Hand-over after the visit to a steel fabricator who makes brackets and frames in small batches.

Their welders lose days to repeat seams and can't program robots. They want a six-axis collaborative welding arm on its own cart. A welder rolls it to the job, teaches it by leading the torch by hand, and stays near it while it welds. We expect 500 sets a year.

**Arm**
- Carries 5 kg, including torch, holder and seam tracker, with the centre of mass up to 100 mm off the tool face.
- Reaches 850 mm from shoulder joint to tool flange.
- Returns to a taught point within ±0.1 mm; every joint turns at 180°/s.
- Weighs under 25 kg, so that it can be lifted off for service.
- If power fails at standstill, the tool sinks no more than 30 mm.
- 48 V DC, at most 1,000 W. IP65 against grinding dust and wash-down.
- Tool face to ISO 9409-1-50-4-M6. The foot fits their benches: four M8 on a 132 mm circle and two 6 mm pins.
- Takes their 350 A torch: 38 mm handle, 16 mm live neck, 26 mm hose.

**Cart**
- Carries their welding source (640 × 300 × 575 mm, 40 kg), wire feeder, 15 kg wire spool (300 mm) and gas cylinder (200 mm diameter, 40 kg).
- At most 700 mm wide, for the aisles between their machines, and 1.5 m long, with mains leads coiled up. Work surface 750 to 950 mm high.
- Under 300 kg complete. Stays upright on a 10° slope with the arm stretched.
- Work is clamped to the cart, so welding current returns through it. That current must not reach the robot, its earth wires or the gas cylinder.

**Cost**
Arm and cart, without the welding equipment, should cost us no more than €12,000 to make.

## Design

**What 5 kg at full stretch asks**

The shoulder, J2, sees the worst load. I set 425 mm from J2 to the elbow and 400 mm on to J4. The wrist adds 110 mm, so the flange reaches 935 mm. The tool face stands 106 mm off to the side of that line. With the tool turned outward, a load 100 mm off the face hangs √(110² + 206²) = 234 mm beyond J4, or 1.06 m from J2. With estimated link masses, the gravity moment is then 9.81 × (7.5×0.21 + 3.3×0.65 + 1.6×0.83 + 1.5×0.88 + 0.7×0.95 + 5×1.06) = 121 Nm. The last two terms are tool flange and payload. The elbow sees about 55 Nm and J4 about 13 Nm.

**Two joint sizes**

One size for all six joints would be simplest to buy. But bearing, gear and motor of the large joint weigh 1.64 kg, against 0.54 kg for a small one. Three large ones in the wrist add 3 × 1.10 kg at about 0.85 m, or 28 Nm at J2. It would then need 149 Nm. Six different sizes would split the volume. Two sizes, three joints of each, give at least 1,500 of each drive part a year, which serves the cost aim.

An offset wrist lets J4 to J6 share one module. Each joint's housing is a T: the barrel holds the drive, and the branch leads to a neighbouring link.

**Gears that come back to the same point**

A planetary gear with 3 arcmin of play moves the tool 0.8 mm at 935 mm, far beyond ±0.1 mm. I use strain wave gears. An absolute 19-bit encoder on each output resolves 0.011 mm at 935 mm.

- J1 to J3: a 1.5 Nm motor × 120 × 0.72 gives 130 Nm, and I rate the joint at that. A 1.4 Nm motor, with its stack 13 instead of 14 mm long, would give 121 Nm and leave nothing above the load. The gear allows 140 Nm mean and 217 Nm peak; the joint's peak is set at 200 Nm.
- J4 to J6: a 0.42 Nm motor and 100:1 gear, rated 24 Nm.

180°/s needs 3,600 rpm from the large motors and 3,000 from the small, within their 3,700 and 3,800. A crossed roller bearing carries each output. On the large one's 72 mm roller circle, 200 Nm of tilt equals about 2 × 200/0.072 = 5.6 kN, which the bought bearing's rating must cover.

Raising J2 and J3 fully loaded at 180°/s takes (121 + 55) × 3.14/0.72 = 768 W before motor losses. The controller therefore limits what the other joints do at that moment.

**Holding when power goes**

A friction brake on the motor would hold without play, but needs a larger magnet and more holding power. I choose a sprung pin that drops between four spokes of a wheel on the rotor. It is held back with 1 W. The wheel sits on a tolerance ring that slips at 1.6 Nm, or 192 Nm at a large joint. That is above the load and below the gear's peak.

The price is sag. One spoke pitch is 90°/120 = 0.75° at a large joint and 0.9° at a small one. The tip of a torch that points outward is 1,338 mm from J2, 913 mm from J3 and 513 mm from J4. With one pin in each joint it would sink up to 0.0131 × (1,338 + 913) + 0.0157 × 513 = 38 mm, where 30 are allowed. More spokes would cut that, but leave the pin less time to drop in. Each large joint therefore has a second pin, one and a half spoke pitches from the first, so that one of them catches within half a pitch. This keeps the time and leaves 0.0131 × (1,338 + 913)/2 + 0.0157 × 513 = 23 mm, or about 12 mm at the tool face, for one more solenoid each.

**Links and couplings**

The upper arm is a 90 mm aluminium tube, bonded and pinned at its ends. Its wall is 3 mm, and 2.5 mm at the bonded laps. There 200 Nm gives 200,000/14,600 = 14 MPa, before the pin holes. A steel tube of the same size would add about 1 kg to a limited arm.

Between joints, a sleeve slides over a spigot and twenty M4 screws (sixteen M3 in the wrist) clamp it radially. They can be reached from outside. With 51 kN of clamping and a friction of 0.2, the large coupling holds 51,000 × 0.2 × 0.05 = 510 Nm. One pin in an open notch sets the angle.

**Processes at 500 sets**

A large housing milled from solid starts as a 5.4 kg block and mostly becomes chips. Pressure die casting needs dearer tools than 1,500 a year repay easily. Housings and elbow are gravity die cast in A356, with 4 or 3.5 mm barrel walls, and machined where they meet other pieces. Round parts of the drive are turned from 6061-T6; rotor shafts are C45 with ground seats. The joint caps are moulded in PC-ABS, so they need draft.

Gears, bearings, motors, encoders, brake solenoids, lip seals and the controller are bought.

**Hose outside, wires inside**

The 26 mm torch hose can't pass the large joint's 17 mm shaft bore, and opening that bore would enlarge every gear. The hose runs outside, under two straps. The 48 V pair and the data cable run through lined shafts, 15 mm clear in the large joints and 9 mm in the small.

A cranked 6061 bracket holds the torch at 36° to the tool axis, so that the torch can hang upright while the flange leans. Two buttons on the flange store taught points. Hand leading and collision sensing use motor current. Torque sensors would be finer, but six of them work against the cost aim. Since a welder stays beside the arm, the controller caps the torch tip's speed there: at 250 mm/s until contact forces are measured, and then at the value they allow. This may slow moves between seams.

**A cart that stays narrow**

The frame is 870 × 530 mm, welded from sawn steel tube. A gas cylinder beside it would need 530 + 200 mm, already over 700. It stands at the end instead, beside feeder and spool. The arm stands near that end, which leaves 650 mm of tabletop length for work. A solid 60 × 40 mm bar under two of its pedestal's screws gives them full threads.

The arm stands 107 mm off the cart's centre line, and the gas cylinder on the other side roughly balances it. The castors swivel 225 mm from the centre line, so with 38 mm of trail the wheels stand at least 187 mm out. Without the cylinder, the stretched arm and a 10° slope would together use about 186 mm of that.

A 15 kg steel bar is therefore welded under the deck on the cylinder's side. Without the cylinder the cart then weighs about 237 kg. The stretched arm moves its centre of mass sideways by 121/(237 × 9.81) = 52 mm and the missing cylinder by 29 mm, while the bar brings it back by 14 mm. The slope adds 94 mm, as that centre is about 530 mm up, which makes 161 mm. With the cylinder aboard, the spool empty and the arm stretched over the cylinder's side, it is about 168 mm.

**Keeping 350 A in its own circuit**

The table is blackened, not painted, because the current returns through it. The bolted frame is live with it. A 3 mm laminate plate and insulating bushes separate the earthed robot. The power box stands on 16 mm insulators. The gas cylinder stands on rubber in a plastic ring and leans in a plastic cradle, 15 mm from the table. A laminate clamp separates the live torch neck from the tracker.

**Building and servicing**

Each joint is built and run in on the bench. The wave generator goes in last, turned slowly into the closed gear. Then the arm grows from base to flange: O-ring, link, pin into notch, screws crosswise, band. The wires follow, then gaskets and caps. For service, three screws free a cap and give access to the joint's board and encoders.

**Check against the brief**

- Payload 5 kg: not shown yet, and to be tested. In the worst pose J2 needs an estimated 121 Nm against its rated 130. That is only 7% above the estimate, which leaves out the torch hose. Links and hose must be weighed; if they take J2 over 130 Nm, it needs a stronger motor. Torch, holder and tracker alone, about 3 kg, ask about 102 Nm; 5 kg on top of them would overload it.
- Reach 850 mm: met, 935 mm.
- Return within ±0.1 mm: to be tested.
- 180°/s: met for each joint on its own; the 1,000 W limit several loaded joints at once, and the speed cap holds all of them back beside the welder.
- Arm under 25 kg: met by estimate, 21 kg.
- Sinking under 30 mm: missed at the tip of an outstretched torch, as far as sums can tell. The pins catch within 23 mm, but the ring's slip as a spoke strikes comes on top: J2 may run on by 0.375° × 121/(192 − 121) = 0.64°, or 15 mm at the tip, J3 by 0.375° × 55/(192 − 55) = 0.15°, or 2 mm, and J4, whose ring slips at 45 Nm, by 0.9° × 13/(45 − 13) = 0.37°, or 3 mm. That makes 43 mm, less what gear friction takes. A gentler catch must therefore be worked out before release, such as shorting the motors' windings when power goes, and the sink measured with it; the model doesn't have one yet.
- 48 V, 1,000 W: met, with the controller limiting simultaneous motion.
- IP65: lip seals, O-rings and gaskets are provided; to be tested.
- Tool face, foot and torch sizes: met, with four M6 on 50 mm, four M8 and two 6 mm pins on 132 mm, and 38, 16 and 26 mm for handle, neck and hose.
- Welding equipment carried: met. The source has 643 × 302 mm between its chocks and 631 mm under the rails, the case takes a 300 mm spool, and the cylinder's ring is 204 mm wide. The four castors carry 200 kg each.
- Width 700 mm: met, about 680 mm with the castors' brake pedals swung out on both sides.
- Length 1.5 m: met, about 1.28 m.
- Work height: met, 850 mm.
- Under 300 kg: to be weighed. The estimate is about 277 kg with a full spool and the ballast bar; the leads come on top.
- 10° slope: met by estimate, with at most about 168 of 187 mm used, with or without the gas cylinder; to be tested.
- Welding current kept out: insulation is provided at each path; to be tested.
- Hand teaching: to be tested, since current senses light forces poorly through gear friction.
- Welder beside the arm: open until contact forces are measured at the capped speed, which must be done before release.
- €12,000: not costed. Bought units and made pieces must be priced before release. Shared modules, castings, sawn tube and the missing torque sensors serve it.

One trade-off remains: the outside hose prevents use of the joints' full turns.

Its loop over the feeder is still unsolved. It bends at about 60 mm radius, tighter than elsewhere and only 2.3 times the hose's diameter. The torch maker has to name the least radius for hose and wire, and the loop must be laid wider to keep it.

I hold the design's release until the torch tip is measured to sink no more than 30 mm, the contact forces are measured, the parts are priced and the hose's loop keeps its least radius.

design.py (build123d, millimetres) builds the pieces and their assembly, and ends with product, the parts list, where each made piece names the folder of its shop programs. Its other words: bodies: what moves as one, the first standing still; joins: how the copies of a body hold; joints: a tree, each at 0 in the pose drawn; couples: gears, screws, belts and cables; cables: drawn only; order: each copy with the way it comes from, and how far; show: about six seconds of the product at work; yearly: how many are made in a year; spec: the ratings, loads, sizes and flows of such a product; drives: what moves each axis; tools: tool points with their payload; tolerances: datums, sizes and fits that matter, by piece. Part 1 of 5:

FILE: design.py
"""Six-axis welding cobot (5 kg class) with MIG torch and seam tracker, on its welding cart."""

import functools
import math
from types import SimpleNamespace as Sizes

from build123d import *


# ---------------------------------------------------------------- the arm
SHOULDER_HEIGHT = 152  # foot to J2
SHOULDER_OFFSET = 140  # J1 to the upper arm's centre line
UPPER_ARM = 425  # J2 to J3
ELBOW_OFFSET = 143  # upper arm's centre line to the forearm's
FOREARM = 400  # J3 to J4
WRIST_1 = 138  # along J4, forearm to J5
WRIST_2 = 110  # along J5, J4 to J6
WRIST_3 = 106  # along J6, J5 to the tool face
POSE = (3, 15.5, 56.5, -19, -90, 0)
LIMITS = (360, 360, 165, 360, 360, 360)  # travel to each side of the axes' own zeros
SPEED = 180  # degrees a second
PAYLOAD = 5  # kg

# ---------------------------------------------------------------- fits and threads
PILOT = 0.03  # play of a centring spigot
CLOSE = 0.01  # least play of the motor's front pilot, H7/g6: the wave generator runs within 0.015 of the circular spline's centre
RACE = 0.01  # interference of a bearing's pressed ring
RING_PRESS = 0.02  # interference of the motor encoder's steel ring, which is pressed on with retaining compound
RETAIN = 0.02  # play of a ring or shaft that is set in retaining compound
BOND = 0.05  # play of a bonded seat
DOWEL_PLAY, DOWEL_POSITION = 0.05, 0.02  # a dowel beside a pilot slides in gear case and output flange; the zone of its holes about that pilot
GAP = 0.5  # running gap between two links
SLOT_PLAY, SLOT_TRAVEL = 0.02, 2  # the second dowel of the base and the one of the torch mount stand in radial slots, and only set the angle
EDGE_BREAK = 0.3  # on the cut edges of table, deck, back panel, holder, pedestal and link tubes; smaller pieces are tumbled
# The screws of arm and torch mount are set in threadlocker, which also seals the couplings' threads; socket cap screws are class 12.9, button heads 10.9
# Liquid threadlocker cracks the caps' plastic, so their screws come with a dry locking patch
PITCH = {2: 0.4, 2.5: 0.45, 3: 0.5, 4: 0.7, 5: 0.8, 6: 1, 8: 1.25, 16: 1.5, 20: 1.5}
CLEAR = {2: 2.4, 2.5: 2.9, 3: 3.4, 4: 4.5, 5: 5.5, 6: 6.6, 8: 9}
HEAD = {2: 3.8, 2.5: 4.5, 3: 5.5, 4: 7, 5: 8.5, 6: 10, 8: 13}  # ISO 4762
KEY = {2: 1.5, 2.5: 2, 3: 2.5, 4: 3, 5: 4, 6: 5, 8: 6}
WASHER = 1.6  # ISO 7089, M6 and M8
BUTTON_HEAD = {3: 5.7, 4: 7.6, 5: 9.5, 6: 10.5, 8: 14}  # ISO 7380

# ---------------------------------------------------------------- what all six joint modules share
SEAM_SLOPE = 20  # the cap meets its housing on a slant
BLEND = 5  # between barrel and branch
CAP_WALL, CAP_DRAFT, CAP_DISH = 2.5, 1, 1.2
CAP_ANGLES = (60, 180, 300)
CAP_TUBE, CAP_BORE, CAP_FLOOR, CAP_BOSS, CAP_SCREW_LENGTH = 8.4, 5, 5, 9, 12  # screw tubes and bosses
CAP_SPOT, CAP_FOOT = 4.8, 4.6  # spot face on the slant, where each cap screw's thread starts, and the cap's foot that stands in it
CAP_SEAL = (4.7, 0.5)  # the captive washer under a cap screw's head, which shuts its well
BOSS_GAP = 1.8  # from the motor to the bosses' cored flanks
GASKET, GASKET_GAP = 1.5, 1  # closed-cell EPDM foam, squeezed by a third when the cap's feet stop
SERVICE = 2.5  # thread of the cap, shield, standoff and plate screws
SHIELD, SHIELD_PILOT, SHIELD_SCREW_LENGTH = 8, 2.5, 14
POST_ANGLES, STUD = (90, 210, 330), 6  # standoffs
BRAKE_SPOKES, LEAD_ANGLE = 4, 270
FOOT = 2  # mounting ears of solenoid and reader
BOARD, PLATE, PLATE_ARM = 1.6, 2, 8  # drive board and cable plate
CASE_LIP, CASE_GRIP = 3, 5  # the gear case's lip, and how far its screws and pins enter the housing
TIE_SCREW, TIE_LENGTH, TIE_SINK = 3, 45, 1  # they draw the motor onto the finished gear; the large ones' heads are sunk
SPLINE_LENGTH, SPLINE_THREAD, SPLINE_SINK = 20, 11.5, 4.5  # the large circular spline's own screws, and the motor's pockets over their heads
BEARING_SCREWS, BEARING_THREAD = 8, 11
CASE_PIN_ANGLES = (0, 90, 180)  # uneven, so that the gear case fits one way only
NOTCH_PLAY, SOCKET_LEAD = 0.04, 0.5  # of a coupling's pin in its notch, and the lead-in of its socket
WHEEL_GAP, RING_LIP = 0.3, 0.5  # the motor encoder's ring stands this far off the brake wheel, by a lip on the rotor shaft's end
END_PLAY = 0.25  # over the rear bearing, which finds its own place
SHAFT_STOP, BARB = 1.2, 0.3  # the flange's shoulder under the hollow shaft, and the liner's catch
RING, RING_HUB, SET_SCREW = 3, 3.5, 4  # the output encoder's ring: thickness, its hub's wall, and its M2 set screw's length
SET_SLOT, SET_TRAVEL = 1.5, 2  # the slot for that screw's point: the ring is set 1 either way, and the joint's lengths scatter by 0.7 at worst
READER, AIR_GAP = (14, 12, 3.2), 0.3  # the output encoder's reader
PLATE_BUSH = (1, 6, 3)  # it centres the cable plate on the hollow shaft: wall, length, and width of its flange
# The boards' 48 V terminals, solder-in nuts for ring lugs. The plus lug doesn't take the minus screw, so the pair can't be crossed
POLES = {"plus": Sizes(core=1, screw=3, body=6, hole=4.4, ring=5.5, lug=10), "minus": Sizes(core=-1, screw=4, body=7.5, hole=5.7, ring=7, lug=11)}
POLE_PITCH, TERMINAL, TERMINAL_SHANK, TERMINAL_SCREW = 8.5, 3, 1.4, 5
HEAT_BLOCK, HEAT_PAD, HEAT_SCREWS, HEAT_SINK = (20, 17, 9), 3, 11, 3.5  # under the large board's bridge
PEG = (1.3, 1.34)  # Nano-Fit 105309: the hole for its peg, and how far it lies beside the pins
BUS_WIRE, SIGNAL_WIRE = 2.5, 1.4


def module(**sizes):
    """A joint module's sizes, and its stations along the axis: z = 0 is the housing's mouth, the cap lies toward +z."""
    m = Sizes(**sizes)
    m.sleeve = m.dia - 2 * m.band_wall
    m.bearing_end = m.bearing_z + m.bearing_width
    m.case_z = m.bearing_end - GAP - CASE_LIP
    m.seat_z = m.case_z + m.case_flange
    m.case_length = m.case_flange + CASE_GRIP
    m.spline_z = m.bearing_end + m.cup_depth
    m.motor_z = m.spline_z + m.spline_width
    m.front_z = m.motor_z + 1.2
    m.wall_z = m.front_z + m.front[2] + 0.5
    m.stack_z = m.wall_z + 1 + m.overhang
    m.shield_z = m.stack_z + m.stack + m.overhang + 1
    m.deck_z = m.shield_z + SHIELD
    m.pin_z = m.deck_z + m.solenoid[2] / 2
    m.wheel_z = m.pin_z - m.wheel / 2
    m.board_z = m.deck_z + m.post
    m.headroom = m.post - 2.3  # under the tails of the board's pins
    m.rotor_end = m.deck_z + m.headroom
    m.plate_z = m.board_z + BOARD + m.post
    m.ring_z = m.plate_z - READER[2] - AIR_GAP
    m.shaft_start, m.shaft_end = SHAFT_STOP - m.flange_floor, m.plate_z
    m.nose, m.wheel_bore = m.front[0] - 1, m.rear[0] - 1
    m.tail = m.wheel_bore - 2 * m.ring_wall
    m.groove = 1.4 * m.cord  # a chamfer at the spigot's end squeezes the O-ring by a sixth
    m.collar_z = -(m.socket + GAP) / 2  # the coupling's screws lie 1.6 d from the ends of both spigot and sleeve
    m.notch, m.collar_flat = 1.5 * m.collar_pin + 0.5, 2 * m.collar_screw
    m.board = m.dia - 2 * m.wall - 3
    return m


# J1 to J3: size 25 gear of the high-torque series, 85 x 14 motor. 1.5 N m x 120 x 0.72 gives 130 N m for good; the gear allows 140 as a mean and 217 at its peak.
LARGE = module(
    name="Large", dia=116, mouth=63, top=139, seam=106, band=12, cap_edge=6, cap_dish=88, cap_pcd=106,
    wall=4, band_wall=1.5, band_bore=110.6, counterbore=110, seat=96, ring_end=35, case_pcd=103, case_screw=3, case_count=12, case_flange=7, case_pin=4,
    spigot=100, spigot_bore=84, socket=13.5, link_bore=90, cord=1.5, collar_screw=4, collar_length=12, collar_sink=2.5, collar_count=20, collar_pin=4, pin_length=14,
    flange_floor=2.5, flange_fillet=3, hub=102, seal_width=4, flange_pilot=32, flange_pcd=54, flange_screw=5, flange_length=16, flange_count=8, dowel=4,
    bearing_z=6, bearing_width=16, bearing_od=96, rollers=72, roller=6, bearing_pcd=88, bearing_length=20, gear_screw=4, tie_pcd=90.3, tie_count=4, tie_angle=15, tie_thread=6.5,
    gear=25, ratio=120, spline_od=85, spline_width=10, spline_pcd=75, spline_count=16, teeth=63.5, cup_depth=21.8, case_bore=65,
    boss=44, boss_height=5.5, boss_bore=23, cup_pcd=33, cup_screw=6, cup_length=12, cup_thread=8.5, cup_count=8,
    stator=85, stack=14, overhang=5.5, rim=2.2, air=63, rotor_bore=51, motor_od=95.6, shield_pcd=90.5,
    front=(30, 42, 7), rear=(40, 52, 7), inner=(20, 32, 7), shaft_bore=17, rotor_shaft_bore=22, press=0.04,
    wheel=3, wheel_tip=54, wheel_root=47, ring_wall=0.75, slip=1.6, solenoid=(20, 12, 9), pin=4, stroke=3, spring=2, output_ring=38, key_angle=80, brakes=(135, 0), reader_angle=45,
    post=12, motor_plug=(12.6, 5.2, 16), power_wire=2.4, phase_wire=2, bush=6, liner=1,
    motor_pins=(3, 3.5, 1.8), peg=False, rated=130, peak=200,
    sockets={"branch power": (0, 28), "bus in": (31, 28), "motor encoder": (60, 28), "brake": (112, 41), "brake 2": (23, 41),  # angle, radius
             "shaft power": (135, 28), "output encoder": (172, 28), "motor": (240, 37), "bus out": (300, 28)})

# J4 to J6: size 17 gear
SMALL = module(
    name="Small", dia=80, mouth=53, top=116, seam=84, band=9, cap_edge=4, cap_dish=62, cap_pcd=69.4,
    wall=3.5, band_wall=1.25, band_bore=75.8, counterbore=74, seat=64, ring_end=28.5, case_pcd=69, case_screw=2.5, case_count=8, case_flange=5, case_pin=2.5,
    spigot=70, spigot_bore=57, socket=10, link_bore=60, cord=1, collar_screw=3, collar_length=8, collar_sink=1.8, collar_count=16, collar_pin=3, pin_length=10,
    flange_floor=1.8, flange_fillet=2, hub=68, seal_width=3, flange_pilot=21, flange_pcd=31, flange_screw=4, flange_length=12, flange_count=8, dowel=3,
    bearing_z=4, bearing_width=12, bearing_od=62, rollers=42, roller=4, bearing_pcd=54, bearing_length=16, gear_screw=3, tie_pcd=54, tie_count=8, tie_angle=0, tie_thread=10,
    gear=17, ratio=100, spline_od=60, spline_width=6.5, spline_pcd=54, spline_count=8, teeth=43.2, cup_depth=21.4, case_bore=45,
    boss=29.5, boss_height=3.5, boss_bore=14, cup_pcd=21.5, cup_screw=4, cup_length=8, cup_thread=6, cup_count=8,
    stator=50, stack=14, overhang=4, rim=1.6, air=35, rotor_bore=26, motor_od=59.8, shield_pcd=55,
    front=(17, 26, 5), rear=(25, 37, 7), inner=(12, 21, 5), shaft_bore=10, rotor_shaft_bore=13, press=0.02,
    wheel=2, wheel_tip=34, wheel_root=29, ring_wall=0.5, slip=0.45, solenoid=(14, 10, 7), pin=3, stroke=2.3, spring=1, output_ring=24, key_angle=198, brakes=(135,), reader_angle=30,
    post=10, motor_plug=(8.5, 6, 11), power_wire=2, phase_wire=1.4, bush=4.5, liner=0.5,
    motor_pins=(3, 2.5, 1.2), peg=True, rated=24, peak=54,
    sockets={"branch power": (10, 16.5), "bus in": (46, 24.5), "motor encoder": (73, 17), "brake": (108, 27.5),
             "shaft power": (133, 16.5), "output encoder": (177, 22.5), "bus out": (243, 18.5), "motor": (301, 18.5)})

BUS_PLUG, ENCODER_PLUG, BRAKE_PLUG = (8.3, 4.3, 7.3), (10.8, 4.3, 7.3), (5.8, 4.3, 7.3)  # JST GH, mated

# How far each branch's shoulder stands from its barrel's axis
LARGE_REACH = SHOULDER_OFFSET - LARGE.mouth - LARGE.band
WRIST_2_REACH = WRIST_1 - SMALL.mouth - SMALL.band
WRIST_3_REACH = WRIST_2 - SMALL.mouth - SMALL.band
WRIST_1_REACH = 50

# ---------------------------------------------------------------- base, links and tool flange
FOOT_DIA, FOOT_HEIGHT, FLARE_TOP, BASE_BORE = 149, 13, 62, 108
BASE_PCD, BASE_BOLT, BASE_POCKET, POCKET_FLOOR = 132, 8, 15.5, 18
BASE_DOWEL, BASE_DOWEL_ANGLES, BASE_DOWEL_DEPTH = 6, (135, 315), 8
FOOT_RING, FOOT_GROOVE = (112, 2), (2.5, 1.55)  # O-ring under the foot: bore and cord; its groove: width and depth
INLET, INLET_Z, INLET_ANGLE, INLET_FACE, INLET_SPOT = 20, 30, 45, 63, 26  # arm connector
LEDGE_Z, EARTH_PCD, EARTH_SCREW, EARTH_THREAD = 56, 98, 4, 9  # the earth screw, under a ledge inside the base
BASE_TOP = SHOULDER_HEIGHT - LARGE.mouth - LARGE.band
UPPER_TUBE, UPPER_WALL, UPPER_SEAT = 90, 3, 85
FORE_TUBE, FORE_WALL, FORE_SEAT = 80, 3, 75
LAP = 25  # bonded lap of the tubes
LINK_PIN, LINK_PIN_ANGLES = (4, 6), (150, 210)  # two flush pins clock each lap and are its second hold; on the far side
COLLAR_CONE, COLLAR_END, COLLAR_NECK = 0.6, 10, 95  # the first two along the collar, in a module's coordinates; the third a diameter
UPPER_START = LARGE_REACH + LARGE.band + COLLAR_END
ELBOW_END = 70
UPPER_LENGTH, FORE_LENGTH = UPPER_ARM - 2 * UPPER_START, FOREARM - ELBOW_END - WRIST_1_REACH
ELBOW_DROP = LARGE.mouth - ELBOW_OFFSET
# Sections of the elbow: x and z in the throat, x and z on the back, half width, wall
ELBOW_ROWS = [(57.5, -12, -57.5, -12, 57.5, 12.5), (57.5, -18, -57, -34, 57, 7), (58, -24, -53, -60, 55, 4.5), (59, -29, -42, -86, 51.5, 4),
              (61, -34, -21, -107, 47, 4), (63, -37.5, 8, -117.5, 43, 4), (66, -39.5, 40, -120, 40.5, 4.5), (70, -40, 70, -120, 40, 6.5)]
# Tool face: ISO 9409-1-50-4-M6
FACE_Z = SMALL.mouth - WRIST_3
FACE_SPIGOT, FACE_SPIGOT_LENGTH, FACE_RECESS, FACE_RECESS_DEPTH = 63, 6.5, 31.5, 6.2
FACE_PCD, FACE_SCREW, FACE_THREAD, FACE_DOWEL = 50, 6, 9.5, 6  # 8 of full thread, and the tap's lead
FLANGE_DIA, FLANGE_FLOOR, PORT_Z, PORT, PORT_FACE, PORT_SPOT = 79, 15, -19, 8, 38.5, 12
BUTTON_ANGLES, PORT_ANGLES = (-20, 20), (-70, -110)
TOOL_BOARD, TOOL_BOARD_PCD, TOOL_POST = 56, 46, 5
TOOL_POST_ANGLES = (90, 210, 330)
TOOL_SOCKETS = {"power": (180, 10), "bus": (90, 12), "button": (0, 13), "port": (-90, 13)}  # angle, radius

# The earth wire's M4 crimp ring
RING_TERMINAL_HOLE = 4.3  # hole in the ring
RING_TERMINAL_B = 8.5  # ring's outer diameter
RING_TERMINAL_T = 0.8  # ring thickness
RING_TERMINAL_F = 7.8  # from the stud's axis to the sleeve
RING_TERMINAL_H = 10.5  # sleeve length
RING_TERMINAL_BARREL = 4.0  # barrel's outer diameter; its bore is BARREL - 2 T
RING_TERMINAL_BARRELL = 4.8  # barrel length
RING_TERMINAL_SLEEVE = 4.9  # sleeve diameter before crimping

# ---------------------------------------------------------------- torch mount; z runs out of the tool face, x toward the torch
MOUNT_HEAD, MOUNT_HEAD_END, MOUNT_WAIST, MOUNT_END = 80, 14, 67, 90
MOUNT_RECESS, MOUNT_WEB, MOUNT_BORE, MOUNT_WELL, MOUNT_SLOT_DEPTH = 5, 33, 36, 11, 7
LID_SKIRT, LID_START, LID_DIA, LID_END = 72, 77, 75, 110
LID_PCD, LID_SCREW, LID_SINK = 56, 4, 6
CLEVIS_BACK, CLEVIS_FRONT, CLEVIS_END, CLEVIS_WIDTH, CLEVIS_FORK = -18, 64, 140, 38, 28
CLEVIS_BOLTS, CLEVIS_SINK, PIVOT = (0, 18), 10, (50, 131)
DRAW_BOLTS, DRAW_SINK, DRAW_THREAD = (42, 58), 5.5, 10  # they draw the bracket onto the floor of the fork
ARM_START, ARM_Z, ARM_DEPTH, ARM_THICK, ARM_BEND = 35, 137, 28, 22, 45
ARM_HOLE, ARM_HOLE_X = 5, 140  # for a cable tie, in the bracket's knee
CRANK, TORCH_AT = 36, (173, 160)  # the torch leans this far from J6, clamped here
CLAMP_HALF, CLAMP_GAP, CLAMP_BOLT, CLAMP_BOLTS = 29, 1, 4, (24, 8)
# Along the torch, from the middle of its clamp
HANDLE, HANDLE_TOP, HANDLE_END, NUT_END = 38, -148, 56, 89
NECK, NECK_END, NOZZLE, NOZZLE_TOP, NOZZLE_END, WIRE_END = 16, 187, 25, 204, 274, 290
GUARD, GUARD_WIRE, GUARD_TURNS, GUARD_BEND, GUARD_SWEEP = 35, 2, 19, 190, 50
HOSE, TRACKER_CABLE = 26, 7
NECK_CLAMP_Z, NECK_CLAMP_HEIGHT, NECK_CLAMP_FRONT, SLIT = 123, 24, 21, 2
TRACKER_GAP, TRACKER, TRACKER_Z = 31, (64, 30, 104), 86
HANGER, HANGER_CLAMP_BOLTS, HANGER_CASE_BOLTS = 3, ((-24, 129), (-24, 141)), ((-37, 128), (-37, 146), (-37, 183))
STRAP, STRAP_WIDTH, TIE, TIE_WIDTH = 2, 18, 1.2, 3.6
UPPER_STRAP, FORE_STRAP = (140, 211), (79, 22)  # place along the link, and the angle at which the hose lies

# ---------------------------------------------------------------- the cart
CART_LENGTH, CART_WIDTH, TABLE, SHEET, OVERHANG = 870, 530, 850, 6, 5
POST, RAIL, TUBE_WALL, TUBE_CORNER = 60, 40, 3, 4
CASTOR_HEIGHT, CASTOR_WHEEL, CASTOR_TRAIL, CASTOR_PLATE, CASTOR_BOLTS = 155, 125, 38, 5, (80, 60)
CASTORS = [(x, y) for x in (-375, 475) for y in (-225, 225)]  # far enough out for the stretched arm on a 10 degree slope
PAD = (200, 85, 12)  # from each castor to under its post
BALLAST, BALLAST_AT = (540, 80, 45), (50, 225)  # between two pads, on the gas cylinder's side: it keeps the cart upright without the cylinder
DECK = CASTOR_HEIGHT + PAD[2] + SHEET
DECK_END = 660  # the deck runs on under the gas cylinder
FRAME_TOP = TABLE - SHEET
POSTS = [(i * (CART_LENGTH - POST) / 2, j * (CART_WIDTH - POST) / 2) for i in (-1, 1) for j in (-1, 1)]
LUG, LUG_SCREW_Z = (36, 40, 10), 822  # under the table, inside each post
GRIP, GRIP_SPAN, GRIP_OUT = 32, 270, 65
PANEL, PANEL_LENGTH, PANEL_HOLE, PANEL_PITCH, PANEL_ROWS_Z, PANEL_COLUMNS, PANEL_TOP_ROW = 2, 690, 9, 38, 502, 584, 238
SWITCH_AT, SWITCH_BOX, SWITCH_KNOB, SWITCH_GLAND, SWITCH_DROP = (190, 120), (70, 120, 60), 32, 20, 56  # main switch on the back panel
NETWORK_AT, NETWORK_HOLE, NETWORK_SCREWS = (80, 148), 24, (19, 24)  # D-series panel cut-out
HAND_BOX, HAND_BOX_Z, HAND_BOX_GUARD = (50, 34, 125), 645, 55
END_PANEL, END_PANEL_X = 230, CART_LENGTH / 2 - TUBE_CORNER - PANEL  # its height, and its inner face; the feeder leans on it
HOLDER_X, HOLDER, HOLDER_TOP, HOLDER_LIP, HOLDER_SHEET = 45, (226, 25), 580, 22, 2
HOLDER_RAILS, HOLDER_SPAN, RIVET_HOLE, RIVET_HEAD = (DECK + RAIL / 2, 275), 250, 9, 1.5
HOLDER_SCREWS = [(i * HOLDER_SPAN / 2, z) for z in HOLDER_RAILS for i in (-1, 1)]
HOLDER_HOLES = HOLDER_SCREWS + [(i * HOLDER_SPAN / 2, 510) for i in (-1, 1)]  # the top pair stays free
BELTS, BELT_WIDTH, BELT_BRIDGE, BELT_SLOT = (640, 770), 25, 40, 8  # the cylinder's two straps, through slots of the end panel
PEDESTAL, PEDESTAL_HEIGHT, PEDESTAL_BOLTS, PEDESTAL_SINK, PEDESTAL_THREAD = 210, 27, 170, 13, 15
INSULATION, BUSH, BUSH_COLLAR, BUSH_HOLE, BUSH_WELL = 3, 12, 18, 12.5, 20  # the plate under the pedestal and the bushes round its screws
ROBOT_AT = (318, -107)
WELDER_Y, WELDER_WIDTH, WELDER_FRONT, WELDER_BACK, WELDER_TOP = -40, 300, -304, 337, 748
WELDER_KNEE, WELDER_BROW, WELDER_BEZEL = 556, -230, 64
LOUVRE, LOUVRE_AT, LOUVRE_PITCH, LOUVRES = (74, 11, 5), (-172, 529), 16, 14  # length, height and stand of a hood; the top one's lower edge
GRILLE_TOP, GRILLE_PITCH, GRILLE_SLOTS = 490, 27, 9
WELDER_OUTLETS = {"weld": (120, 535, 34), "feeder": (-20, 535, 22), "bus": (-60, 490, 16), "heater": (50, 545, 14)}  # on its back: y, z, diameter
WELDER_CORD, WELDER_CORD_AT = 16, (30, 480)
WELDER_FOOT = 6
PLASTIC, CHOCK, CHOCK_HORN = 20, 22, (28, 12)  # thickness of the chocks and of the cylinder's ring and cradle; the chocks' width and horns
FEEDER_AT, FEEDER = (442, -190, 567), (184, 150, 292)
WIRE_AXIS, FEEDER_BOLTS = (567, -118), (-160, -70)  # the feeder's inlet and outlet stand in line, just outside the swing of J2's cap
INLET_LENGTH, FEEDER_LATCH, PLUG_LEAD_Z = 15, (515, 703), 132
# The spool case's nozzle: radius at which it aims, lean, and length. From it to the inlet the conduit is one flat arc of R150, which strains the wire 0.4 %
WIRE_DRAW, WIRE_LEAN, WIRE_GUIDE = 120, 34, 108
SPOOL_AT, SPOOL_CASE, SPOOL_SEAM, SPOOL_LID = (492, -105, 310), 320, 85, 128
SPOOL_BAY = (38, 176)  # the case hangs in a bay of the deck
SPOOL, SPOOL_HUB, SPOOL_START, SPOOL_NUT = (300, 103), 50, 9, 30  # EN ISO 544 S 300
SPOOL_POST, SPOOL_BOLTS = (120, 8), 50
BOTTLE_AT, BOTTLE, BOTTLE_SHOULDER = (555, 165), 200, 1337
BOTTLE_MAT, BOTTLE_RING, BOTTLE_RING_PCD = 3, (204, 246), 226
CRADLE_HALF, CRADLE_FLOOR, CRADLE_SEAT, CRADLE_WELL, CRADLE_BOLTS, CRADLE_THREAD = 85, 17, 8, 13, 50, 14
OUTLET_Z, OUTLET_ANGLE, GAUGE_X, FLOW_X = 52, -30, 92, 149  # gas regulator, from the cylinder's valve
CONTROL_AT, CONTROL, GLAND = (367, -165), (80, 260, 236), 16
BOX_FOOT = 16

UP = (Align.CENTER, Align.CENTER, Align.MIN)
DOWN = (Align.CENTER, Align.CENTER, Align.MAX)


# ================================================================ features that many pieces share
def spaced(count, start=0.0):
    return [start + 360 * k / count for k in range(count)]


def ring(pcd, angles, z=0.0, down=False):
    """Places on a bolt circle; each one's z axis points out of the face."""
    return [Rot(0, 0, a) * Pos(pcd / 2, 0, z) * Rot(180 * down, 0, 0) for a in angles]


def spokes(dia, angles, z=0.0):
    """Places round a cylinder; each one's z axis points outward."""
    return [Rot(0, 0, a) * Pos(dia / 2, 0, z) * Rot(0, 90, 0) for a in angles]


def turned(*corners):
    """Adds a body of revolution about z. Corners: (diameter, z) or (diameter, z, chamfer)."""
    spots, outline = [Vector(c[0] / 2, c[1]) for c in corners], []
    for k, corner in enumerate(corners):
        sides = (spots[k - 1], spots[(k + 1) % len(spots)])
        outline += [spots[k] + (s - spots[k]).normalized() * corner[2] for s in sides] if len(corner) > 2 else [spots[k]]
    with BuildSketch(Plane.XZ) as section:
        Polygon(*outline, align=None)
    revolve(section.sketch, Axis.Z)


def hollow(outer, inner, start, end, edge=0.3):
    turned((inner, start, edge), (outer, start, edge), (outer, end, edge), (inner, end, edge))


def drill(places, dia, depth):
    with Locations(*places):
        Cylinder(dia / 2, depth, align=DOWN, mode=Mode.SUBTRACT)


def tap(places, thread, depth):
    """Blind thread, with the tap drill three pitches deeper."""
    drill(places, thread, depth)
    drill(places, thread - PITCH[thread], depth + 3 * PITCH[thread])


def countersink(places, thread, depth):
    """For ISO 10642; the places are those of the screws' heads."""
    drill(places, CLEAR[thread], depth)
    with Locations(*[p * Pos(0, 0, 1) for p in places]):
        Cone(thread / 2, 1.12 * thread + 1, 0.62 * thread + 1, align=DOWN, mode=Mode.SUBTRACT)


def threads(places, thread, depth, male=False, pitch=None):
    """A bought piece's threads, for the parts list."""
    return [{"male": male, "d": thread, "pitch": pitch or PITCH[thread], "from": p.position, "to": (p * Pos(0, 0, -depth)).position} for p in places]


# ================================================================ hole patterns of a joint module
def collar_angles(m):
    return spaced(m.collar_count, 180 / m.collar_count)


def collar_screws(m):
    """They stand in clearance holes and clamp the sleeve onto the spigot, H7/h6. At the widest play 51 kN are left of their 76 (small: 21 of 34);
    with a friction of 0.2 that holds 510 N m of torque and 380 of tilt (small: 145 and 110), without play."""
    return spokes(m.sleeve - 2 * m.collar_sink, collar_angles(m), m.collar_z)


def spigot_threads(m):
    return spokes(m.spigot + 1, collar_angles(m), m.collar_z)


def collar_pins(m, dia=None):
    """One pin in the spigot slides into the sleeve's open notch: it clocks the coupling, and is its key."""
    return spokes(dia or m.spigot_bore + 2 * m.pin_length, [0], -GAP - m.collar_pin)


def spigot_wall(m):
    return (m.spigot + 1 - m.spigot_bore) / 2


def spigot_holes(m):
    drill(spigot_threads(m), m.collar_screw, spigot_wall(m) + 1)
    drill(collar_pins(m, m.spigot + 1), m.collar_pin, spigot_wall(m) + 2)


def link_socket(m, frame):
    """Adds the sleeve that takes a flange's or collar's spigot down to its floor; the band hides it."""
    mouth = frame * Pos(0, 0, -GAP)
    with Locations(mouth):
        Cylinder(m.sleeve / 2, m.band - GAP, align=DOWN)
        Cylinder(m.spigot / 2, m.socket - GAP, align=DOWN, mode=Mode.SUBTRACT)
        Cone(m.spigot / 2, m.spigot / 2 + SOCKET_LEAD, SOCKET_LEAD, align=DOWN, mode=Mode.SUBTRACT)
        Box(m.dia / 2, m.collar_pin + NOTCH_PLAY, m.notch, align=(Align.MIN, Align.CENTER, Align.MAX), mode=Mode.SUBTRACT)
    with BuildSketch(Plane(mouth)) as flats:  # under the screws' heads
        with PolarLocations(m.sleeve / 2 - m.collar_sink, m.collar_count, collar_angles(m)[0]):
            RectangleRounded(2 * m.collar_screw, m.collar_flat + m.collar_screw, m.collar_screw / 2, align=(Align.MIN, Align.CENTER))
    extrude(flats.sketch, GAP - m.band, mode=Mode.SUBTRACT)
    drill([frame * p for p in collar_screws(m)], CLEAR[m.collar_screw], (m.sleeve - m.spigot) / 2)


def link_pins(dia, z):
    return spokes(dia, LINK_PIN_ANGLES, z)


def bonded_pins(m, reach):
    """In the spigot that is bonded into the forearm."""
    return [branch_plane(m).location * Rot(0, 0, 180) * p for p in link_pins(FORE_SEAT + 1, reach + LAP / 2)]


def socket_ring_at(m):
    return Pos(0, 0, 0.3 * m.groove - m.socket)


def case_screws(m, z):
    return ring(m.case_pcd, spaced(m.case_count, 180 / m.case_count), z, down=True)


def case_pins(m, z):
    return ring(m.case_pcd, CASE_PIN_ANGLES, z, down=True)


def bearing_screws(m, z):
    return ring(m.bearing_pcd, spaced(BEARING_SCREWS, 180 / m.spline_count), z, down=True)


def spline_screws(m, z):
    return ring(m.spline_pcd, spaced(m.spline_count), z)


def tie_screws(m, z):
    """They go in when the gear is closed: the large ones from behind through the motor's wall, the small ones from the front through output bearing and circular spline."""
    return ring(m.tie_pcd, spaced(m.tie_count, m.tie_angle), z, down=m is SMALL)


def flange_screws(m, z):
    return ring(m.flange_pcd, spaced(m.flange_count, 180 / m.flange_count), z, down=True)


def cup_screws(m, z):
    return ring(m.cup_pcd, spaced(m.cup_count), z)


def shield_screws(m, z):
    return ring(m.shield_pcd, CAP_ANGLES, z)


def posts(m, z):
    return ring(m.shield_pcd, POST_ANGLES, z)


def seam_height(m, x):
    return m.seam + x * math.tan(math.radians(SEAM_SLOPE))


def seam_plane(m, lift=0.0):
    return Plane(Pos(0, 0, m.seam) * Rot(0, -SEAM_SLOPE, 0)).offset(lift)


def cap_screws(m, lift=0.0):
    """Where each cap screw crosses the seam."""
    return [Pos(0, 0, seam_height(m, p.position.X) + lift) * p for p in ring(m.cap_pcd, CAP_ANGLES)]


def branch_end(m, reach):
    """The coordinates of the output flange or collar that sits on a housing's branch."""
    return Pos(reach + m.band, 0, m.mouth) * Rot(0, 90, 0)


def solenoids_at(m):
    """The two brakes of a large joint stand one and a half spoke pitches apart, so that one of them catches within half a pitch."""
    return [Rot(0, 0, angle) * Pos(m.wheel_tip / 2 + 1.5, 0, m.deck_z) for angle in m.brakes]


def motor_reader_at(m):
    return Rot(0, 0, m.reader_angle) * Pos(m.wheel_tip / 2 + 1, 0, m.deck_z)


def output_reader_at(m):
    return Rot(0, 0, POST_ANGLES[1]) * Pos(m.inner[0] / 2 + 2, 0, m.plate_z)


def ring_screw(m, out):
    """In the hub of the output encoder's ring, so far out from the hollow shaft."""
    return spokes(m.inner[0] - RETAIN + 2 * out, [0], m.ring_z - RING - 1.2)


def solenoid_ears(m, z=FOOT):
    return [Pos(4, side * (m.solenoid[1] / 2 + 2.5), z) for side in (-1, 1)]


def reader_ears(z=FOOT):
    return [Pos(4.5, side * 7, z) for side in (-1, 1)]


def output_reader_screws(z=PLATE):
    return [Pos(x, 0, z) for x in (4, 11)]


def lead_radius(m):
    return (m.stator + m.air) / 4 + 0.7


def lead_hole(m, z):
    """The motor's three leads come up through the end shield here."""
    return ring(2 * lead_radius(m), [LEAD_ANGLE], z)[0]


def socket_at(m, name):
    angle, radius = m.sockets[name]
    return Rot(0, 0, angle) * Pos(radius, 0, m.board_z + BOARD) * Rot(0, 0, 90)


def heat_block_at(m):
    return Pos(0, 0, -m.post - BOARD) * socket_at(m, "motor") * Pos(0, -0.5, 0)


def heat_screws(z):
    return [Pos(side * HEAT_SCREWS / 2, 0, z) for side in (-1, 1)]


def terminal_at(pair, pole):
    """One of the two 48 V terminals at this place; its x looks outward."""
    return pair * Pos(-pole.core * POLE_PITCH / 2, 0) * Rot(0, 0, -90)


def terminals(m, pole):
    return [terminal_at(socket_at(m, f"{end} power"), pole) for end in ("branch", "shaft")]


def branch_lane(m, core):
    """Where a core of the harness runs down between motor and barrel."""
    return Vector(m.dia / 2 - m.wall - 2, -core * (m.shaft_bore / 4 + 0.4))


def lugs(m, pole):
    """The branch's lug points at its lane, the shaft's outward."""
    branch, shaft = [p * Pos(0, 0, TERMINAL) for p in terminals(m, pole)]
    aim = branch_lane(m, pole.core) - branch.position
    return [Pos(branch.position) * Rot(0, 0, math.degrees(math.atan2(aim.Y, aim.X))), shaft]


def socket_pins(m):
    """The holes that take the 48 V terminals and the motor socket's pins: place on the bare board, and diameter."""
    (poles, pitch, hole), motor = m.motor_pins, socket_at(m, "motor")
    holes = [(place, pole.hole) for pole in POLES.values() for place in terminals(m, pole)]
    holes += [(motor * Pos((k - (poles - 1) / 2) * pitch, 0), hole) for k in range(poles)] + [(motor * Pos(-pitch / 2, -PEG[1]), PEG[0])] * m.peg
    return [(Pos(0, 0, -m.board_z) * place, dia) for place, dia in holes]


# ================================================================ made pieces of a joint module
def branch_sizes(m, reach, bonded):
    """The spigot or sleeve at a branch's end: diameter, bore, and how far from the barrel's axis it ends."""
    if bonded:
        return FORE_SEAT - BOND, FORE_SEAT - 8, reach + LAP
    return m.sleeve, m.link_bore, reach + m.band - GAP


def branch_plane(m):
    return Plane((0, 0, m.mouth), x_dir=(0, 0, -1), z_dir=(1, 0, 0))


def housing_body(m, low, high, reach):
    """Barrel and branch, blended."""
    with BuildPart() as tee:
        with Locations((0, 0, low)):
            Cylinder(m.dia / 2, high - low, rotation=(0, 0, 180), align=UP)
        with BuildSketch(branch_plane(m)):
            Circle(m.dia / 2 - 0.5)
        extrude(amount=reach)
        fillet([e for e in tee.edges() if e.geom_type not in (GeomType.LINE, GeomType.CIRCLE)], BLEND)
    return tee.part


def barrel_room(m, high, stock=0.0):
    """The inside of the barrel, with the seats for seal and gear case, and the bosses of the cap's screws; stock: as cored."""
    room = m.dia - 2 * m.wall
    with BuildPart() as inside:
        turned((0, -stock), (m.counterbore - 2 * stock, -stock), (m.counterbore - 2 * stock, m.seat_z - stock), (m.seat - 2 * stock, m.seat_z - stock),
               (m.seat - 2 * stock, m.ring_end), (room - 6, m.ring_end), (room, m.ring_end + 3), (room, high), (0, high))
        for boss in cap_screws(m):
            with Locations(boss * Pos(0, 0, -13)):
                Cylinder(CAP_BOSS / 2, 25, align=UP, mode=Mode.SUBTRACT)
                Sphere(CAP_BOSS / 2, mode=Mode.SUBTRACT)
        with Locations((0, 0, m.ring_end + 3)):  # the motor's way past the bosses
            Cylinder(m.motor_od / 2 + BOSS_GAP, high - m.ring_end - 3, align=UP)
    return inside.part


def branch_room(m, reach, bore, end):
    r = m.dia / 2
    with BuildPart() as inside:
        with BuildSketch(branch_plane(m)):
            Circle(bore / 2)
        extrude(amount=end)
        if reach > r + 20:  # a long branch is cored to its wall
            with BuildSketch(branch_plane(m).offset(r + 2)):
                Circle(r - 0.5 - m.wall)
            extrude(amount=reach - r - 7)
        with Locations((0, 0, m.ring_end + 3)):  # the barrel runs on across the branch, round the gear's seat
            Cylinder(r, m.ring_end + 3, align=DOWN, mode=Mode.SUBTRACT)
    return inside.part


def housing(m, reach, bonded=False):
    """Cast T housing. Its branch ends in a socket for a flange or collar or, if bonded, in a spigot for the forearm tube."""
    spigot, bore, end = branch_sizes(m, reach, bonded)
    high = seam_height(m, m.dia / 2) + 4
    body, barrel, branch = housing_body(m, 0, high, reach), barrel_room(m, high), branch_room(m, reach, bore, end)
    with BuildPart() as shell:
        add(body)
        if bonded:
            with BuildSketch(branch_plane(m).offset(reach)):
                Circle(spigot / 2)
            extrude(amount=end - reach)
            chamfer(shell.faces().sort_by(Axis.X)[-1].edges(), 0.5)
        split(bisect_by=seam_plane(m), keep=Keep.BOTTOM)
        add(barrel, mode=Mode.SUBTRACT)
        add(branch, mode=Mode.SUBTRACT)
        for dia, z in ((m.counterbore, 0), (m.seat, m.seat_z)):  # lead-ins for the seal and the gear case
            with Locations((0, 0, z)):
                Cone(dia / 2 + 0.4, dia / 2, 0.4, align=UP, mode=Mode.SUBTRACT)
        tap(case_screws(m, m.seat_z), m.case_screw, CASE_GRIP + 1)
        drill(case_pins(m, m.seat_z), m.case_pin, CASE_GRIP + 0.5)
        drill(cap_screws(m, 3), CAP_SPOT, 4)
        tap(cap_screws(m, -1), SERVICE, 7)
        if bonded:
            drill(bonded_pins(m, reach), LINK_PIN[0], LINK_PIN[1])
        else:
            link_socket(m, branch_end(m, reach))
    return shell.part


def cap_body(m, wall=0.0):
    """The cap's drafted outside, or with a wall the room inside it, run on past the seam."""
    low = seam_height(m, -m.dia / 2)
    lean = math.tan(math.radians(CAP_DRAFT))
    with BuildPart() as dome:
        with Locations((0, 0, low - 5)):
            Cone(m.dia / 2 - wall + 5 * lean, m.dia / 2 - wall - (m.top - wall - low) * lean, m.top - wall - low + 5, align=UP)
        fillet(dome.edges().group_by(Axis.Z)[-1], m.cap_edge - wall)
        with Locations((0, 0, m.top - wall)):
            Cone(m.cap_dish / 2 + wall / 2 - 2, m.cap_dish / 2 + wall / 2, CAP_DISH, align=DOWN, mode=Mode.SUBTRACT)
        if wall:
            for tube in cap_screws(m, -3):
                tall = m.top - tube.position.Z
                with BuildSketch(Plane(tube * Pos(5, 0))):  # each tube runs square into the wall
                    SlotCenterToCenter(10, CAP_TUBE)
                extrude(amount=tall, taper=-0.6, mode=Mode.SUBTRACT)
    return dome.part


def cap_wells(m):
    """The drafted wells in which the cap's screws sit, with their holes."""
    with BuildPart() as wells:
        for seat in cap_screws(m, CAP_FLOOR):
            tall = m.top + 1 - seat.position.Z
            with Locations(seat):
                Cone(CAP_BORE / 2, CAP_BORE / 2 + tall * math.tan(math.radians(0.6)), tall, align=UP)
                Cone(CLEAR[SERVICE] / 2, CLEAR[SERVICE] / 2 + 0.1, CAP_FLOOR + 2, align=DOWN)
    return wells.part


def cap_feet(m):
    """They pass through the gasket, locate the cap in the housing's spot faces and stop its screws."""
    with BuildPart() as feet:
        with Locations(*cap_screws(m, -1)):
            Cone(CAP_FOOT / 2, CAP_FOOT / 2 + 0.05, 4, align=UP)
    return feet.part


def cap(m):
    outside, room, wells, feet = cap_body(m), cap_body(m, CAP_WALL), cap_wells(m), cap_feet(m)
    with BuildPart() as cover:
        add(outside)
        add(room, mode=Mode.SUBTRACT)
        split(bisect_by=seam_plane(m, GASKET_GAP))
        add(feet)
        add(wells, mode=Mode.SUBTRACT)
    return cover.part


def cap_gasket(m):
    """Lies flat on the seam."""
    stretch = 1 / math.cos(math.radians(SEAM_SLOPE))
    eyes = [(p.position.X * stretch, p.position.Y) for p in cap_screws(m)]
    with BuildPart() as gasket:
        with BuildSketch():
            Ellipse((m.dia / 2 - 0.3) * stretch, m.dia / 2 - 0.3)
            Ellipse((m.dia / 2 - 3.6) * stretch, m.dia / 2 - 3.6, mode=Mode.SUBTRACT)
            with Locations(*eyes):
                Circle(4.8)
                Circle(CAP_FOOT / 2 + 0.6, mode=Mode.SUBTRACT)
        extrude(amount=GASKET)
    return gasket.part


def output_flange(m):
    """A cup with a filleted floor: its wall runs straight on from the seal's hub into the next link's socket."""
    floor, stop, spigot, root = -m.flange_floor, m.shaft_bore + 2 * BARB + 0.2, m.spigot - PILOT, 0 if m.hub > m.spigot else -GAP
    with BuildPart() as flange:
        turned((stop, floor, 0.2), (m.spigot_bore, floor), (m.spigot_bore, -m.socket, 0.3), (spigot, -m.socket, m.groove), (spigot, root), (m.hub, root),
               (m.hub, m.bearing_z, 0.5), (m.flange_pilot - PILOT, m.bearing_z), (m.flange_pilot - PILOT, m.bearing_z + 2.5, 0.4), (m.inner[0], m.bearing_z + 2.5, 0.5),
               (m.inner[0], m.shaft_start), (stop, m.shaft_start))
        fillet(flange.edges().filter_by(GeomType.CIRCLE).filter_by_position(Axis.Z, floor - 0.01, floor + 0.01).sort_by(SortBy.RADIUS)[-1], m.flange_fillet)
        drill(flange_screws(m, floor), CLEAR[m.flange_screw], m.bearing_z - floor)
        drill(ring(m.flange_pcd, [0], floor, down=True), m.dowel + DOWEL_PLAY, m.bearing_z - floor)
        spigot_holes(m)
    return flange.part


def band(m):
    """Its bore is crowned, 2 % under its seat over the screws; the bore is drawn as moulded and the outside as it sits."""
    with BuildPart() as hoop:
        turned((m.sleeve, -m.band), (m.dia, -m.band, 0.4), (m.dia, -GAP, 0.4), (m.sleeve, -GAP), (m.band_bore, m.collar_z))
    return hoop.part


def hollow_shaft(m):
    """Takes the cables through the joint, and the output's angle back to its encoder. Low-strength retaining compound holds its bearing's ring, so that it still comes out with the flange."""
    with BuildPart() as tube:
        turned((m.shaft_bore, m.shaft_start), (m.inner[0] - RETAIN, m.shaft_start, 0.25), (m.inner[0] - RETAIN, m.shaft_end, 0.25), (m.shaft_bore, m.shaft_end, 0.25))
        with BuildSketch(Plane(ring_screw(m, 0.1)[0])):
            SlotCenterToCenter(SET_TRAVEL, SET_SLOT)
        extrude(amount=-2, mode=Mode.SUBTRACT)
    return tube.part


def gear_case(m):
    """Centres the output bearing, the circular spline and the motor. With a friction of 0.2 its screws hold 260 N m (small: 80); the pins clock it and are its second hold."""
    floor, end = m.case_z + CASE_LIP, m.motor_z + 3
    with BuildPart() as case:
        turned((m.bearing_od, m.case_z, 0.3), (m.counterbore - 0.4, m.case_z, 0.3), (m.counterbore - 0.4, m.seat_z, 0.6), (m.seat - PILOT, m.seat_z),
               (m.seat - PILOT, m.ring_end), (m.seat - 0.4, m.ring_end + 1), (m.seat - 0.4, end, 0.4), (m.spline_od, end, 0.4), (m.spline_od, m.spline_z),
               (m.case_bore, m.spline_z, 0.3), (m.case_bore, floor, 0.3), (m.bearing_od, floor))
        drill(case_screws(m, m.case_z), CLEAR[m.case_screw], m.case_flange)
        drill(case_pins(m, m.case_z), m.case_pin + DOWEL_PLAY, m.case_flange)
        tap(bearing_screws(m, floor), m.gear_screw, BEARING_THREAD)
        if m is LARGE:
            tap(spline_screws(m, m.spline_z), m.gear_screw, SPLINE_THREAD)
            tap(tie_screws(m, end), TIE_SCREW, m.tie_thread)
        else:
            drill(tie_screws(m, floor), CLEAR[TIE_SCREW], m.spline_z - floor)
    return case.part


def motor_housing(m):
    """Holds the stator and the front bearing."""
    pilot, cove, lip = m.spline_od - CLOSE, m.stator - 2 * m.rim + 2, m.front[1] - 4
    with BuildPart() as can:
        turned((lip, m.motor_z, 0.2), (pilot, m.motor_z, 0.4), (pilot, m.motor_z + 3.5), (m.motor_od, m.motor_z + (3.5 if m.motor_od > pilot else 4.5)),
               (m.motor_od, m.shield_z, 0.3), (m.stator + BOND, m.shield_z, 0.3), (m.stator + BOND, m.stack_z), (cove, m.stack_z),
               (cove, m.wall_z), (m.front[1] - RACE, m.wall_z, 0.4), (m.front[1] - RACE, m.front_z), (lip, m.front_z))
        if m is LARGE:
            drill([p * Rot(180, 0, 0) for p in spline_screws(m, m.motor_z)], HEAD[m.gear_screw] + 0.5, SPLINE_SINK)
            drill(tie_screws(m, m.shield_z), CLEAR[TIE_SCREW], m.shield_z - m.motor_z)
        else:
            tap(tie_screws(m, m.motor_z), TIE_SCREW, m.tie_thread)
        tap(shield_screws(m, m.shield_z), SERVICE, 7)
    return can.part

def end_shield(m):
    """Closes the motor, holds its rear bearing, and carries brake, encoder and board."""
    pilot, cove, lip, pocket = m.stator + BOND - PILOT, m.stator - 2 * m.rim + 2, m.rear[1] - 4, m.shield_z + m.rear[2] + END_PLAY
    with BuildPart() as shield:
        turned((cove, m.shield_z - SHIELD_PILOT), (pilot, m.shield_z - SHIELD_PILOT, 0.3), (pilot, m.shield_z), (m.motor_od, m.shield_z, 0.3),
               (m.motor_od, m.deck_z, 0.3), (lip, m.deck_z, 0.2), (lip, pocket), (m.rear[1] + RETAIN, pocket),
               (m.rear[1] + RETAIN, m.shield_z, 0.4), (cove, m.shield_z))
        drill(shield_screws(m, m.deck_z), CLEAR[SERVICE], SHIELD)
        drill(posts(m, m.deck_z), SERVICE, SHIELD)
        tap([s * p for s in solenoids_at(m) for p in solenoid_ears(m, 0)] + [motor_reader_at(m) * p for p in reader_ears(0)], 2, 4.8)
        with BuildSketch(Plane.XY.offset(m.deck_z)):  # open to the rim: the leads are laid in with their plug on
            with Locations(*ring(2 * lead_radius(m) + 20, [LEAD_ANGLE])):
                SlotCenterToCenter(20, m.bush)
        extrude(amount=-SHIELD - SHIELD_PILOT, mode=Mode.SUBTRACT)
        if m is LARGE:
            drill([heat_block_at(m) * p for p in heat_screws(0)], SERVICE, SHIELD)
            drill(tie_screws(m, m.deck_z), CLEAR[TIE_SCREW], SHIELD)
            drill(tie_screws(m, m.deck_z), HEAD[TIE_SCREW] + 0.5, TIE_SINK)
    return shield.part


def rotor_seats(m):
    """The rotor shaft's ground seats, for wave generator, front bearing, rear bearing, and tolerance ring with encoder ring: diameter, from, to."""
    return ((m.nose + m.press, m.spline_z, m.front_z), (m.front[0] + RACE, m.front_z, m.front_z + m.front[2]),
            (m.rear[0] + RACE, m.shield_z, m.wheel_z), (m.tail + RING_PRESS, m.wheel_z, m.rotor_end))


def rotor_shaft(m):
    """From the wave generator to the motor's encoder."""
    (nose, _, _), (front, _, shoulder), (rear, _, _), (tail, _, _) = rotor_seats(m)
    seat, collar, pocket = m.rotor_bore - BOND, m.stack_z + m.stack + 2, m.rotor_end - m.inner[2]
    with BuildPart() as shaft:
        turned((m.rotor_shaft_bore, m.spline_z, 0.3), (nose, m.spline_z, 0.5), (nose, m.front_z), (front, m.front_z, 0.3), (front, shoulder), (m.front[0] + 3, shoulder),
               (m.front[0] + 3, m.stack_z - 2), (seat, m.stack_z - 2, 0.5), (seat, collar), (m.rotor_bore + 3, collar), (m.rotor_bore + 3, collar + 2), (m.rear[0] + 3, collar + 2),
               (m.rear[0] + 3, m.shield_z), (rear, m.shield_z), (rear, m.wheel_z, 0.2), (tail, m.wheel_z), (tail, m.rotor_end, 0.3),
               (m.inner[1] - RACE, m.rotor_end, 0.3), (m.inner[1] - RACE, pocket), (m.inner[1] - 3.5, pocket), (m.inner[1] - 3.5, pocket - 1), (m.rotor_shaft_bore, pocket - 1))
    return shaft.part


def brake_wheel(m):
    """The brake's pin falls between its narrow spokes: at full speed it has 3.3 ms and needs 2.5 (small: 3.7 and 2). The wheel's tolerance ring slips under the gear's peak torque."""
    with BuildPart() as wheel:
        with BuildSketch() as outline:
            with PolarLocations(0, BRAKE_SPOKES, 180 / BRAKE_SPOKES):
                RectangleRounded(m.wheel_tip / 2, m.pin + 1, 0.8, align=(Align.MIN, Align.CENTER))
            Circle(m.wheel_root / 2)
            fillet([v for v in outline.vertices() if abs(math.hypot(v.X, v.Y) - m.wheel_root / 2) < 0.01 and abs(v.Y) > 0.01], 0.8)
            Circle(m.wheel_bore / 2, mode=Mode.SUBTRACT)
        extrude(outline.sketch, m.wheel)
    return wheel.part


def drive_board(m):
    """The bare board, with notches for the cap's tubes and for every lead."""
    r = m.board / 2
    with BuildPart() as board:
        with BuildSketch() as outline:
            Circle(r)
            with Locations(*ring(m.cap_pcd, CAP_ANGLES)):
                Circle(CAP_TUBE / 2 + 1, mode=Mode.SUBTRACT)
            for angle, inner, width in ((0, m.motor_od / 2, 13), (m.reader_angle, m.wheel_tip / 2 + 8, 5),
                                        *[(a, m.wheel_tip / 2 + m.solenoid[0] - 2.5, 5) for a in m.brakes]):
                with Locations(*ring(2 * r, [angle])):
                    RectangleRounded(2 * (r - inner), width, 2, mode=Mode.SUBTRACT)
            with Locations(*ring(2 * lead_radius(m) + 20, [LEAD_ANGLE])):
                SlotCenterToCenter(20, m.bush + 1, mode=Mode.SUBTRACT)
            Circle(m.inner[0] / 2 + 1, mode=Mode.SUBTRACT)
            with Locations(*posts(m, 0)):
                Circle(1.35, mode=Mode.SUBTRACT)
        extrude(outline.sketch, BOARD)
        for place, hole in socket_pins(m):
            drill([place], hole, BOARD)
    return board.part


def make_heat_block():
    """Leads the heat of the large board's six transistors into the end shield."""
    with BuildPart() as block:
        Box(*HEAT_BLOCK, align=UP)
        drill(heat_screws(HEAT_BLOCK[2]), CLEAR[SERVICE], HEAT_BLOCK[2])
        drill(heat_screws(HEAT_BLOCK[2]), HEAD[SERVICE] + 0.5, HEAT_SINK)
    return block.part


def make_heat_pad():
    """The transistors sink a third into it."""
    with BuildPart() as pad:
        Box(*HEAT_BLOCK[:2], HEAT_PAD, align=UP)
    return pad.part


def cable_plate(m):
    """Three-armed plate: the output encoder's reader hangs under it. Its bush centres it on the hollow shaft before its screws are tightened.
    The harness is tied to its arms; the ties are left out."""
    with BuildPart() as plate:
        with BuildSketch() as outline:
            Circle(m.inner[0] / 2 + 4.5)
            with Locations(*ring(m.shield_pcd / 2, POST_ANGLES)):
                SlotCenterToCenter(m.shield_pcd / 2, PLATE_ARM)
            fillet([v for v in outline.vertices() if abs(math.hypot(v.X, v.Y) - m.inner[0] / 2 - 4.5) < 0.01 and abs(v.Y) > 0.01], 2)
            Circle(m.inner[0] / 2 + PLATE_BUSH[0], mode=Mode.SUBTRACT)
        extrude(outline.sketch, PLATE)
        drill(posts(m, PLATE), CLEAR[SERVICE], PLATE)
        drill([Pos(0, 0, -m.plate_z) * output_reader_at(m) * p for p in output_reader_screws()], CLEAR[2], PLATE)
    return plate.part


# ================================================================ bought pieces of a joint module
def lip_seal(m):
    with BuildPart() as seal:
        turned((m.counterbore, 0, 0.3), (m.counterbore, m.seal_width, 0.3), (m.counterbore - 1.6, m.seal_width), (m.counterbore - 1.6, 1), (m.hub + 3, 1),
               (m.hub + 1.6, m.seal_width - 0.4), (m.hub, m.seal_width - 0.8), (m.hub + 1.6, 0))
    return seal.part


def output_bearing_outer(m):
    start, end, mid, lip = m.bearing_z + GAP, m.bearing_end - GAP, m.bearing_z + m.bearing_width / 2, m.rollers + 0.6
    half = m.roller * 0.7 + 0.1
    with BuildPart() as race:
        turned((lip, start), (m.bearing_od, start, 0.5), (m.bearing_od, end, 0.5), (lip, end), (lip, mid + half - 0.3), (m.rollers + 2 * half, mid), (lip, mid - half + 0.3))
        holes = bearing_screws(m, start) + tie_screws(m, start) * (m is SMALL)
        drill(holes, CLEAR[m.gear_screw], end - start)
        drill(holes, HEAD[m.gear_screw] + 0.3, m.gear_screw + 0.2)
    return race.part


def output_bearing_inner(m):
    """With its row of crossed rollers, drawn as one ring."""
    mid, half, lip, bore = m.bearing_z + m.bearing_width / 2, m.roller * 0.7, m.rollers - 0.6, m.inner[0] + 0.4
    with BuildPart() as race:
        turned((bore, m.bearing_z + 3), (m.flange_pilot, m.bearing_z + 3), (m.flange_pilot, m.bearing_z, 0.5), (lip, m.bearing_z, 0.3), (lip, mid - half - 0.3),
               (m.rollers + 2 * half, mid), (lip, mid + half + 0.3), (lip, m.bearing_end - 1, 0.3), (m.boss + 2, m.bearing_end - 1), (m.boss + 2, m.bearing_end), (m.boss_bore - PILOT, m.bearing_end),
               (m.boss_bore - PILOT, m.bearing_end + 2.5, 0.3), (bore, m.bearing_end + 2.5))
        drill(flange_screws(m, m.bearing_z), m.flange_screw, 2 * m.flange_screw)
        drill(cup_screws(m, m.bearing_end), m.cup_screw, m.cup_thread)
        drill(ring(m.flange_pcd, [0], m.bearing_z, down=True), m.dowel, 6)
    return race.part


def circular_spline(m):
    """Its fine teeth and those of the flexspline are drawn as smooth faces."""
    with BuildPart() as gear:
        hollow(m.spline_od, m.teeth + 0.15, m.spline_z, m.motor_z, 0.5)
        drill(spline_screws(m, m.motor_z), CLEAR[m.gear_screw], m.spline_width)
    return gear.part


def flexspline(m):
    """The cup is lined, and teeth and wave generator are packed, with the gear maker's grease: 20 g (small: 9)."""
    low, outer, inner = m.bearing_end, m.teeth - 0.45, m.teeth - 2.4
    with BuildPart() as cup:
        turned((m.boss_bore, low, 0.3), (m.boss, low), (m.boss, low + 0.5), (outer - 0.8, low + 0.5, 2.4), (outer - 0.8, m.spline_z - 1), (outer, m.spline_z),
               (outer, m.motor_z - 0.5), (inner, m.motor_z - 0.5), (inner, low + 1.1, 2), (m.boss, low + 1.1), (m.boss, low + m.boss_height), (m.boss_bore, low + m.boss_height))
        drill(cup_screws(m, low + m.boss_height), CLEAR[m.cup_screw], m.boss_height)
    return cup.part


def wave_generator(m):
    """Hollow cam with its flexible bearing; the ellipse, a few tenths, is drawn round."""
    ball, circle, end = 0.07 * m.teeth, 0.82 * m.teeth, m.motor_z - 0.6
    with BuildPart() as cam:
        turned((m.nose, m.spline_z, 0.4), (m.teeth - 2.6, m.spline_z, 0.4), (m.teeth - 2.6, end, 0.3), (circle + 0.8 * ball, end), (circle + 0.8 * ball, m.spline_z + 1.5),
               (circle - 0.8 * ball, m.spline_z + 1.5), (circle - 0.8 * ball, end), (m.front[0] + 3, end), (m.front[0] + 3, m.front_z), (m.nose, m.front_z, 0.4))
        with Locations(*ring(circle, spaced(23), (m.spline_z + end) / 2 + 0.5)):
            Cylinder(ball / 2, 0.6 * ball)
    return cam.part


def stator_stack(m):
    with BuildPart() as stack:
        hollow(m.stator, m.air, m.stack_z, m.stack_z + m.stack)
        with Locations(*ring(m.air, spaced(18), m.stack_z)):
            Box(2.4, 1.2, m.stack, align=UP, mode=Mode.SUBTRACT)  # slot mouths
    return stack.part


def stator_windings(m):
    outer, inner, top = m.stator - 2 * m.rim, m.air + 2.6, m.stack_z + m.stack
    with BuildPart() as coils:
        turned((inner, m.stack_z), (inner, m.stack_z - m.overhang, 1.2), (outer, m.stack_z - m.overhang, 1.2), (outer, m.stack_z))
        turned((inner, top), (outer, top), (outer, top + m.overhang, 1.2), (inner, top + m.overhang, 1.2))
        for z in (m.stack_z - m.overhang, top + m.overhang):
            with Locations(*ring((outer + inner) / 2, spaced(18), z)):
                Box(outer - inner, 1, 1.5 * m.overhang, mode=Mode.SUBTRACT)  # between the coils
    return coils.part


def magnet_rotor(m):
    with BuildPart() as rotor:
        hollow(m.air - 1.2, m.rotor_bore, m.stack_z - 2, m.stack_z + m.stack + 2)
        with Locations(*ring(m.air - 1.2, spaced(20), m.stack_z - 2)):
            Box(0.5 * (m.air - m.rotor_bore), 0.5, m.stack + 4, align=UP, mode=Mode.SUBTRACT)  # between the magnets
    return rotor.part


def bearing_ring(size, outer):
    """A ring of a sealed thin ball bearing, standing on z = 0; the inner one has the row of balls, drawn as one ring."""
    bore, dia, width = size
    circle, ball = (bore + dia) / 2, (dia - bore) / 4
    with BuildPart() as race:
        if outer:
            hollow(dia, circle + 0.5 * ball, 0, width)
        else:
            hollow(circle - 0.5 * ball, bore, 0, width)
        with Locations((0, 0, width / 2)):
            Torus(circle / 2, ball / 2 + 0.05 * outer, mode=Mode.SUBTRACT if outer else Mode.ADD)
    return race.part


def tolerance_ring(m):
    """A waved spring steel strip, drawn as a plain ring a little into shaft and wheel."""
    with BuildPart() as strip:
        hollow(m.wheel_bore + m.press, m.tail + RING_PRESS - m.press, m.wheel_z, m.wheel_z + m.wheel, 0.15)
    return strip.part


def brake_solenoid(m):
    """Its spring drives the pin toward -x when the current stops. With the pin out, the 2 A pulse pulls 4 N (small: 2.9), and still 2.9 N (2.1) at 80 C and 44 V;
    the drive first turns the wheel off the pin. Once the pin sits on the pole, 0.2 A hold 6 N (3.7)."""
    length, width, height = m.solenoid
    bore = Plane.YZ.shift_origin((0, 0, height / 2))
    with BuildPart() as frame:
        Box(length, width, height, align=(Align.MIN, Align.CENTER, Align.MIN))
        chamfer(frame.edges().filter_by(Axis.X).group_by(Axis.Z)[-1], 1)
        with Locations((4, 0, 0)):
            Box(6, width + 10, FOOT, align=UP)
        with BuildSketch(bore):
            Circle(m.pin / 2 + 0.05)
        extrude(amount=length - 2, mode=Mode.SUBTRACT)
        with BuildSketch(bore.offset(length - 4 - m.stroke)):
            Circle(m.pin / 2 + 1.2)
        extrude(amount=m.stroke + 2, mode=Mode.SUBTRACT)
        drill(solenoid_ears(m), CLEAR[2], FOOT)
    return frame.part
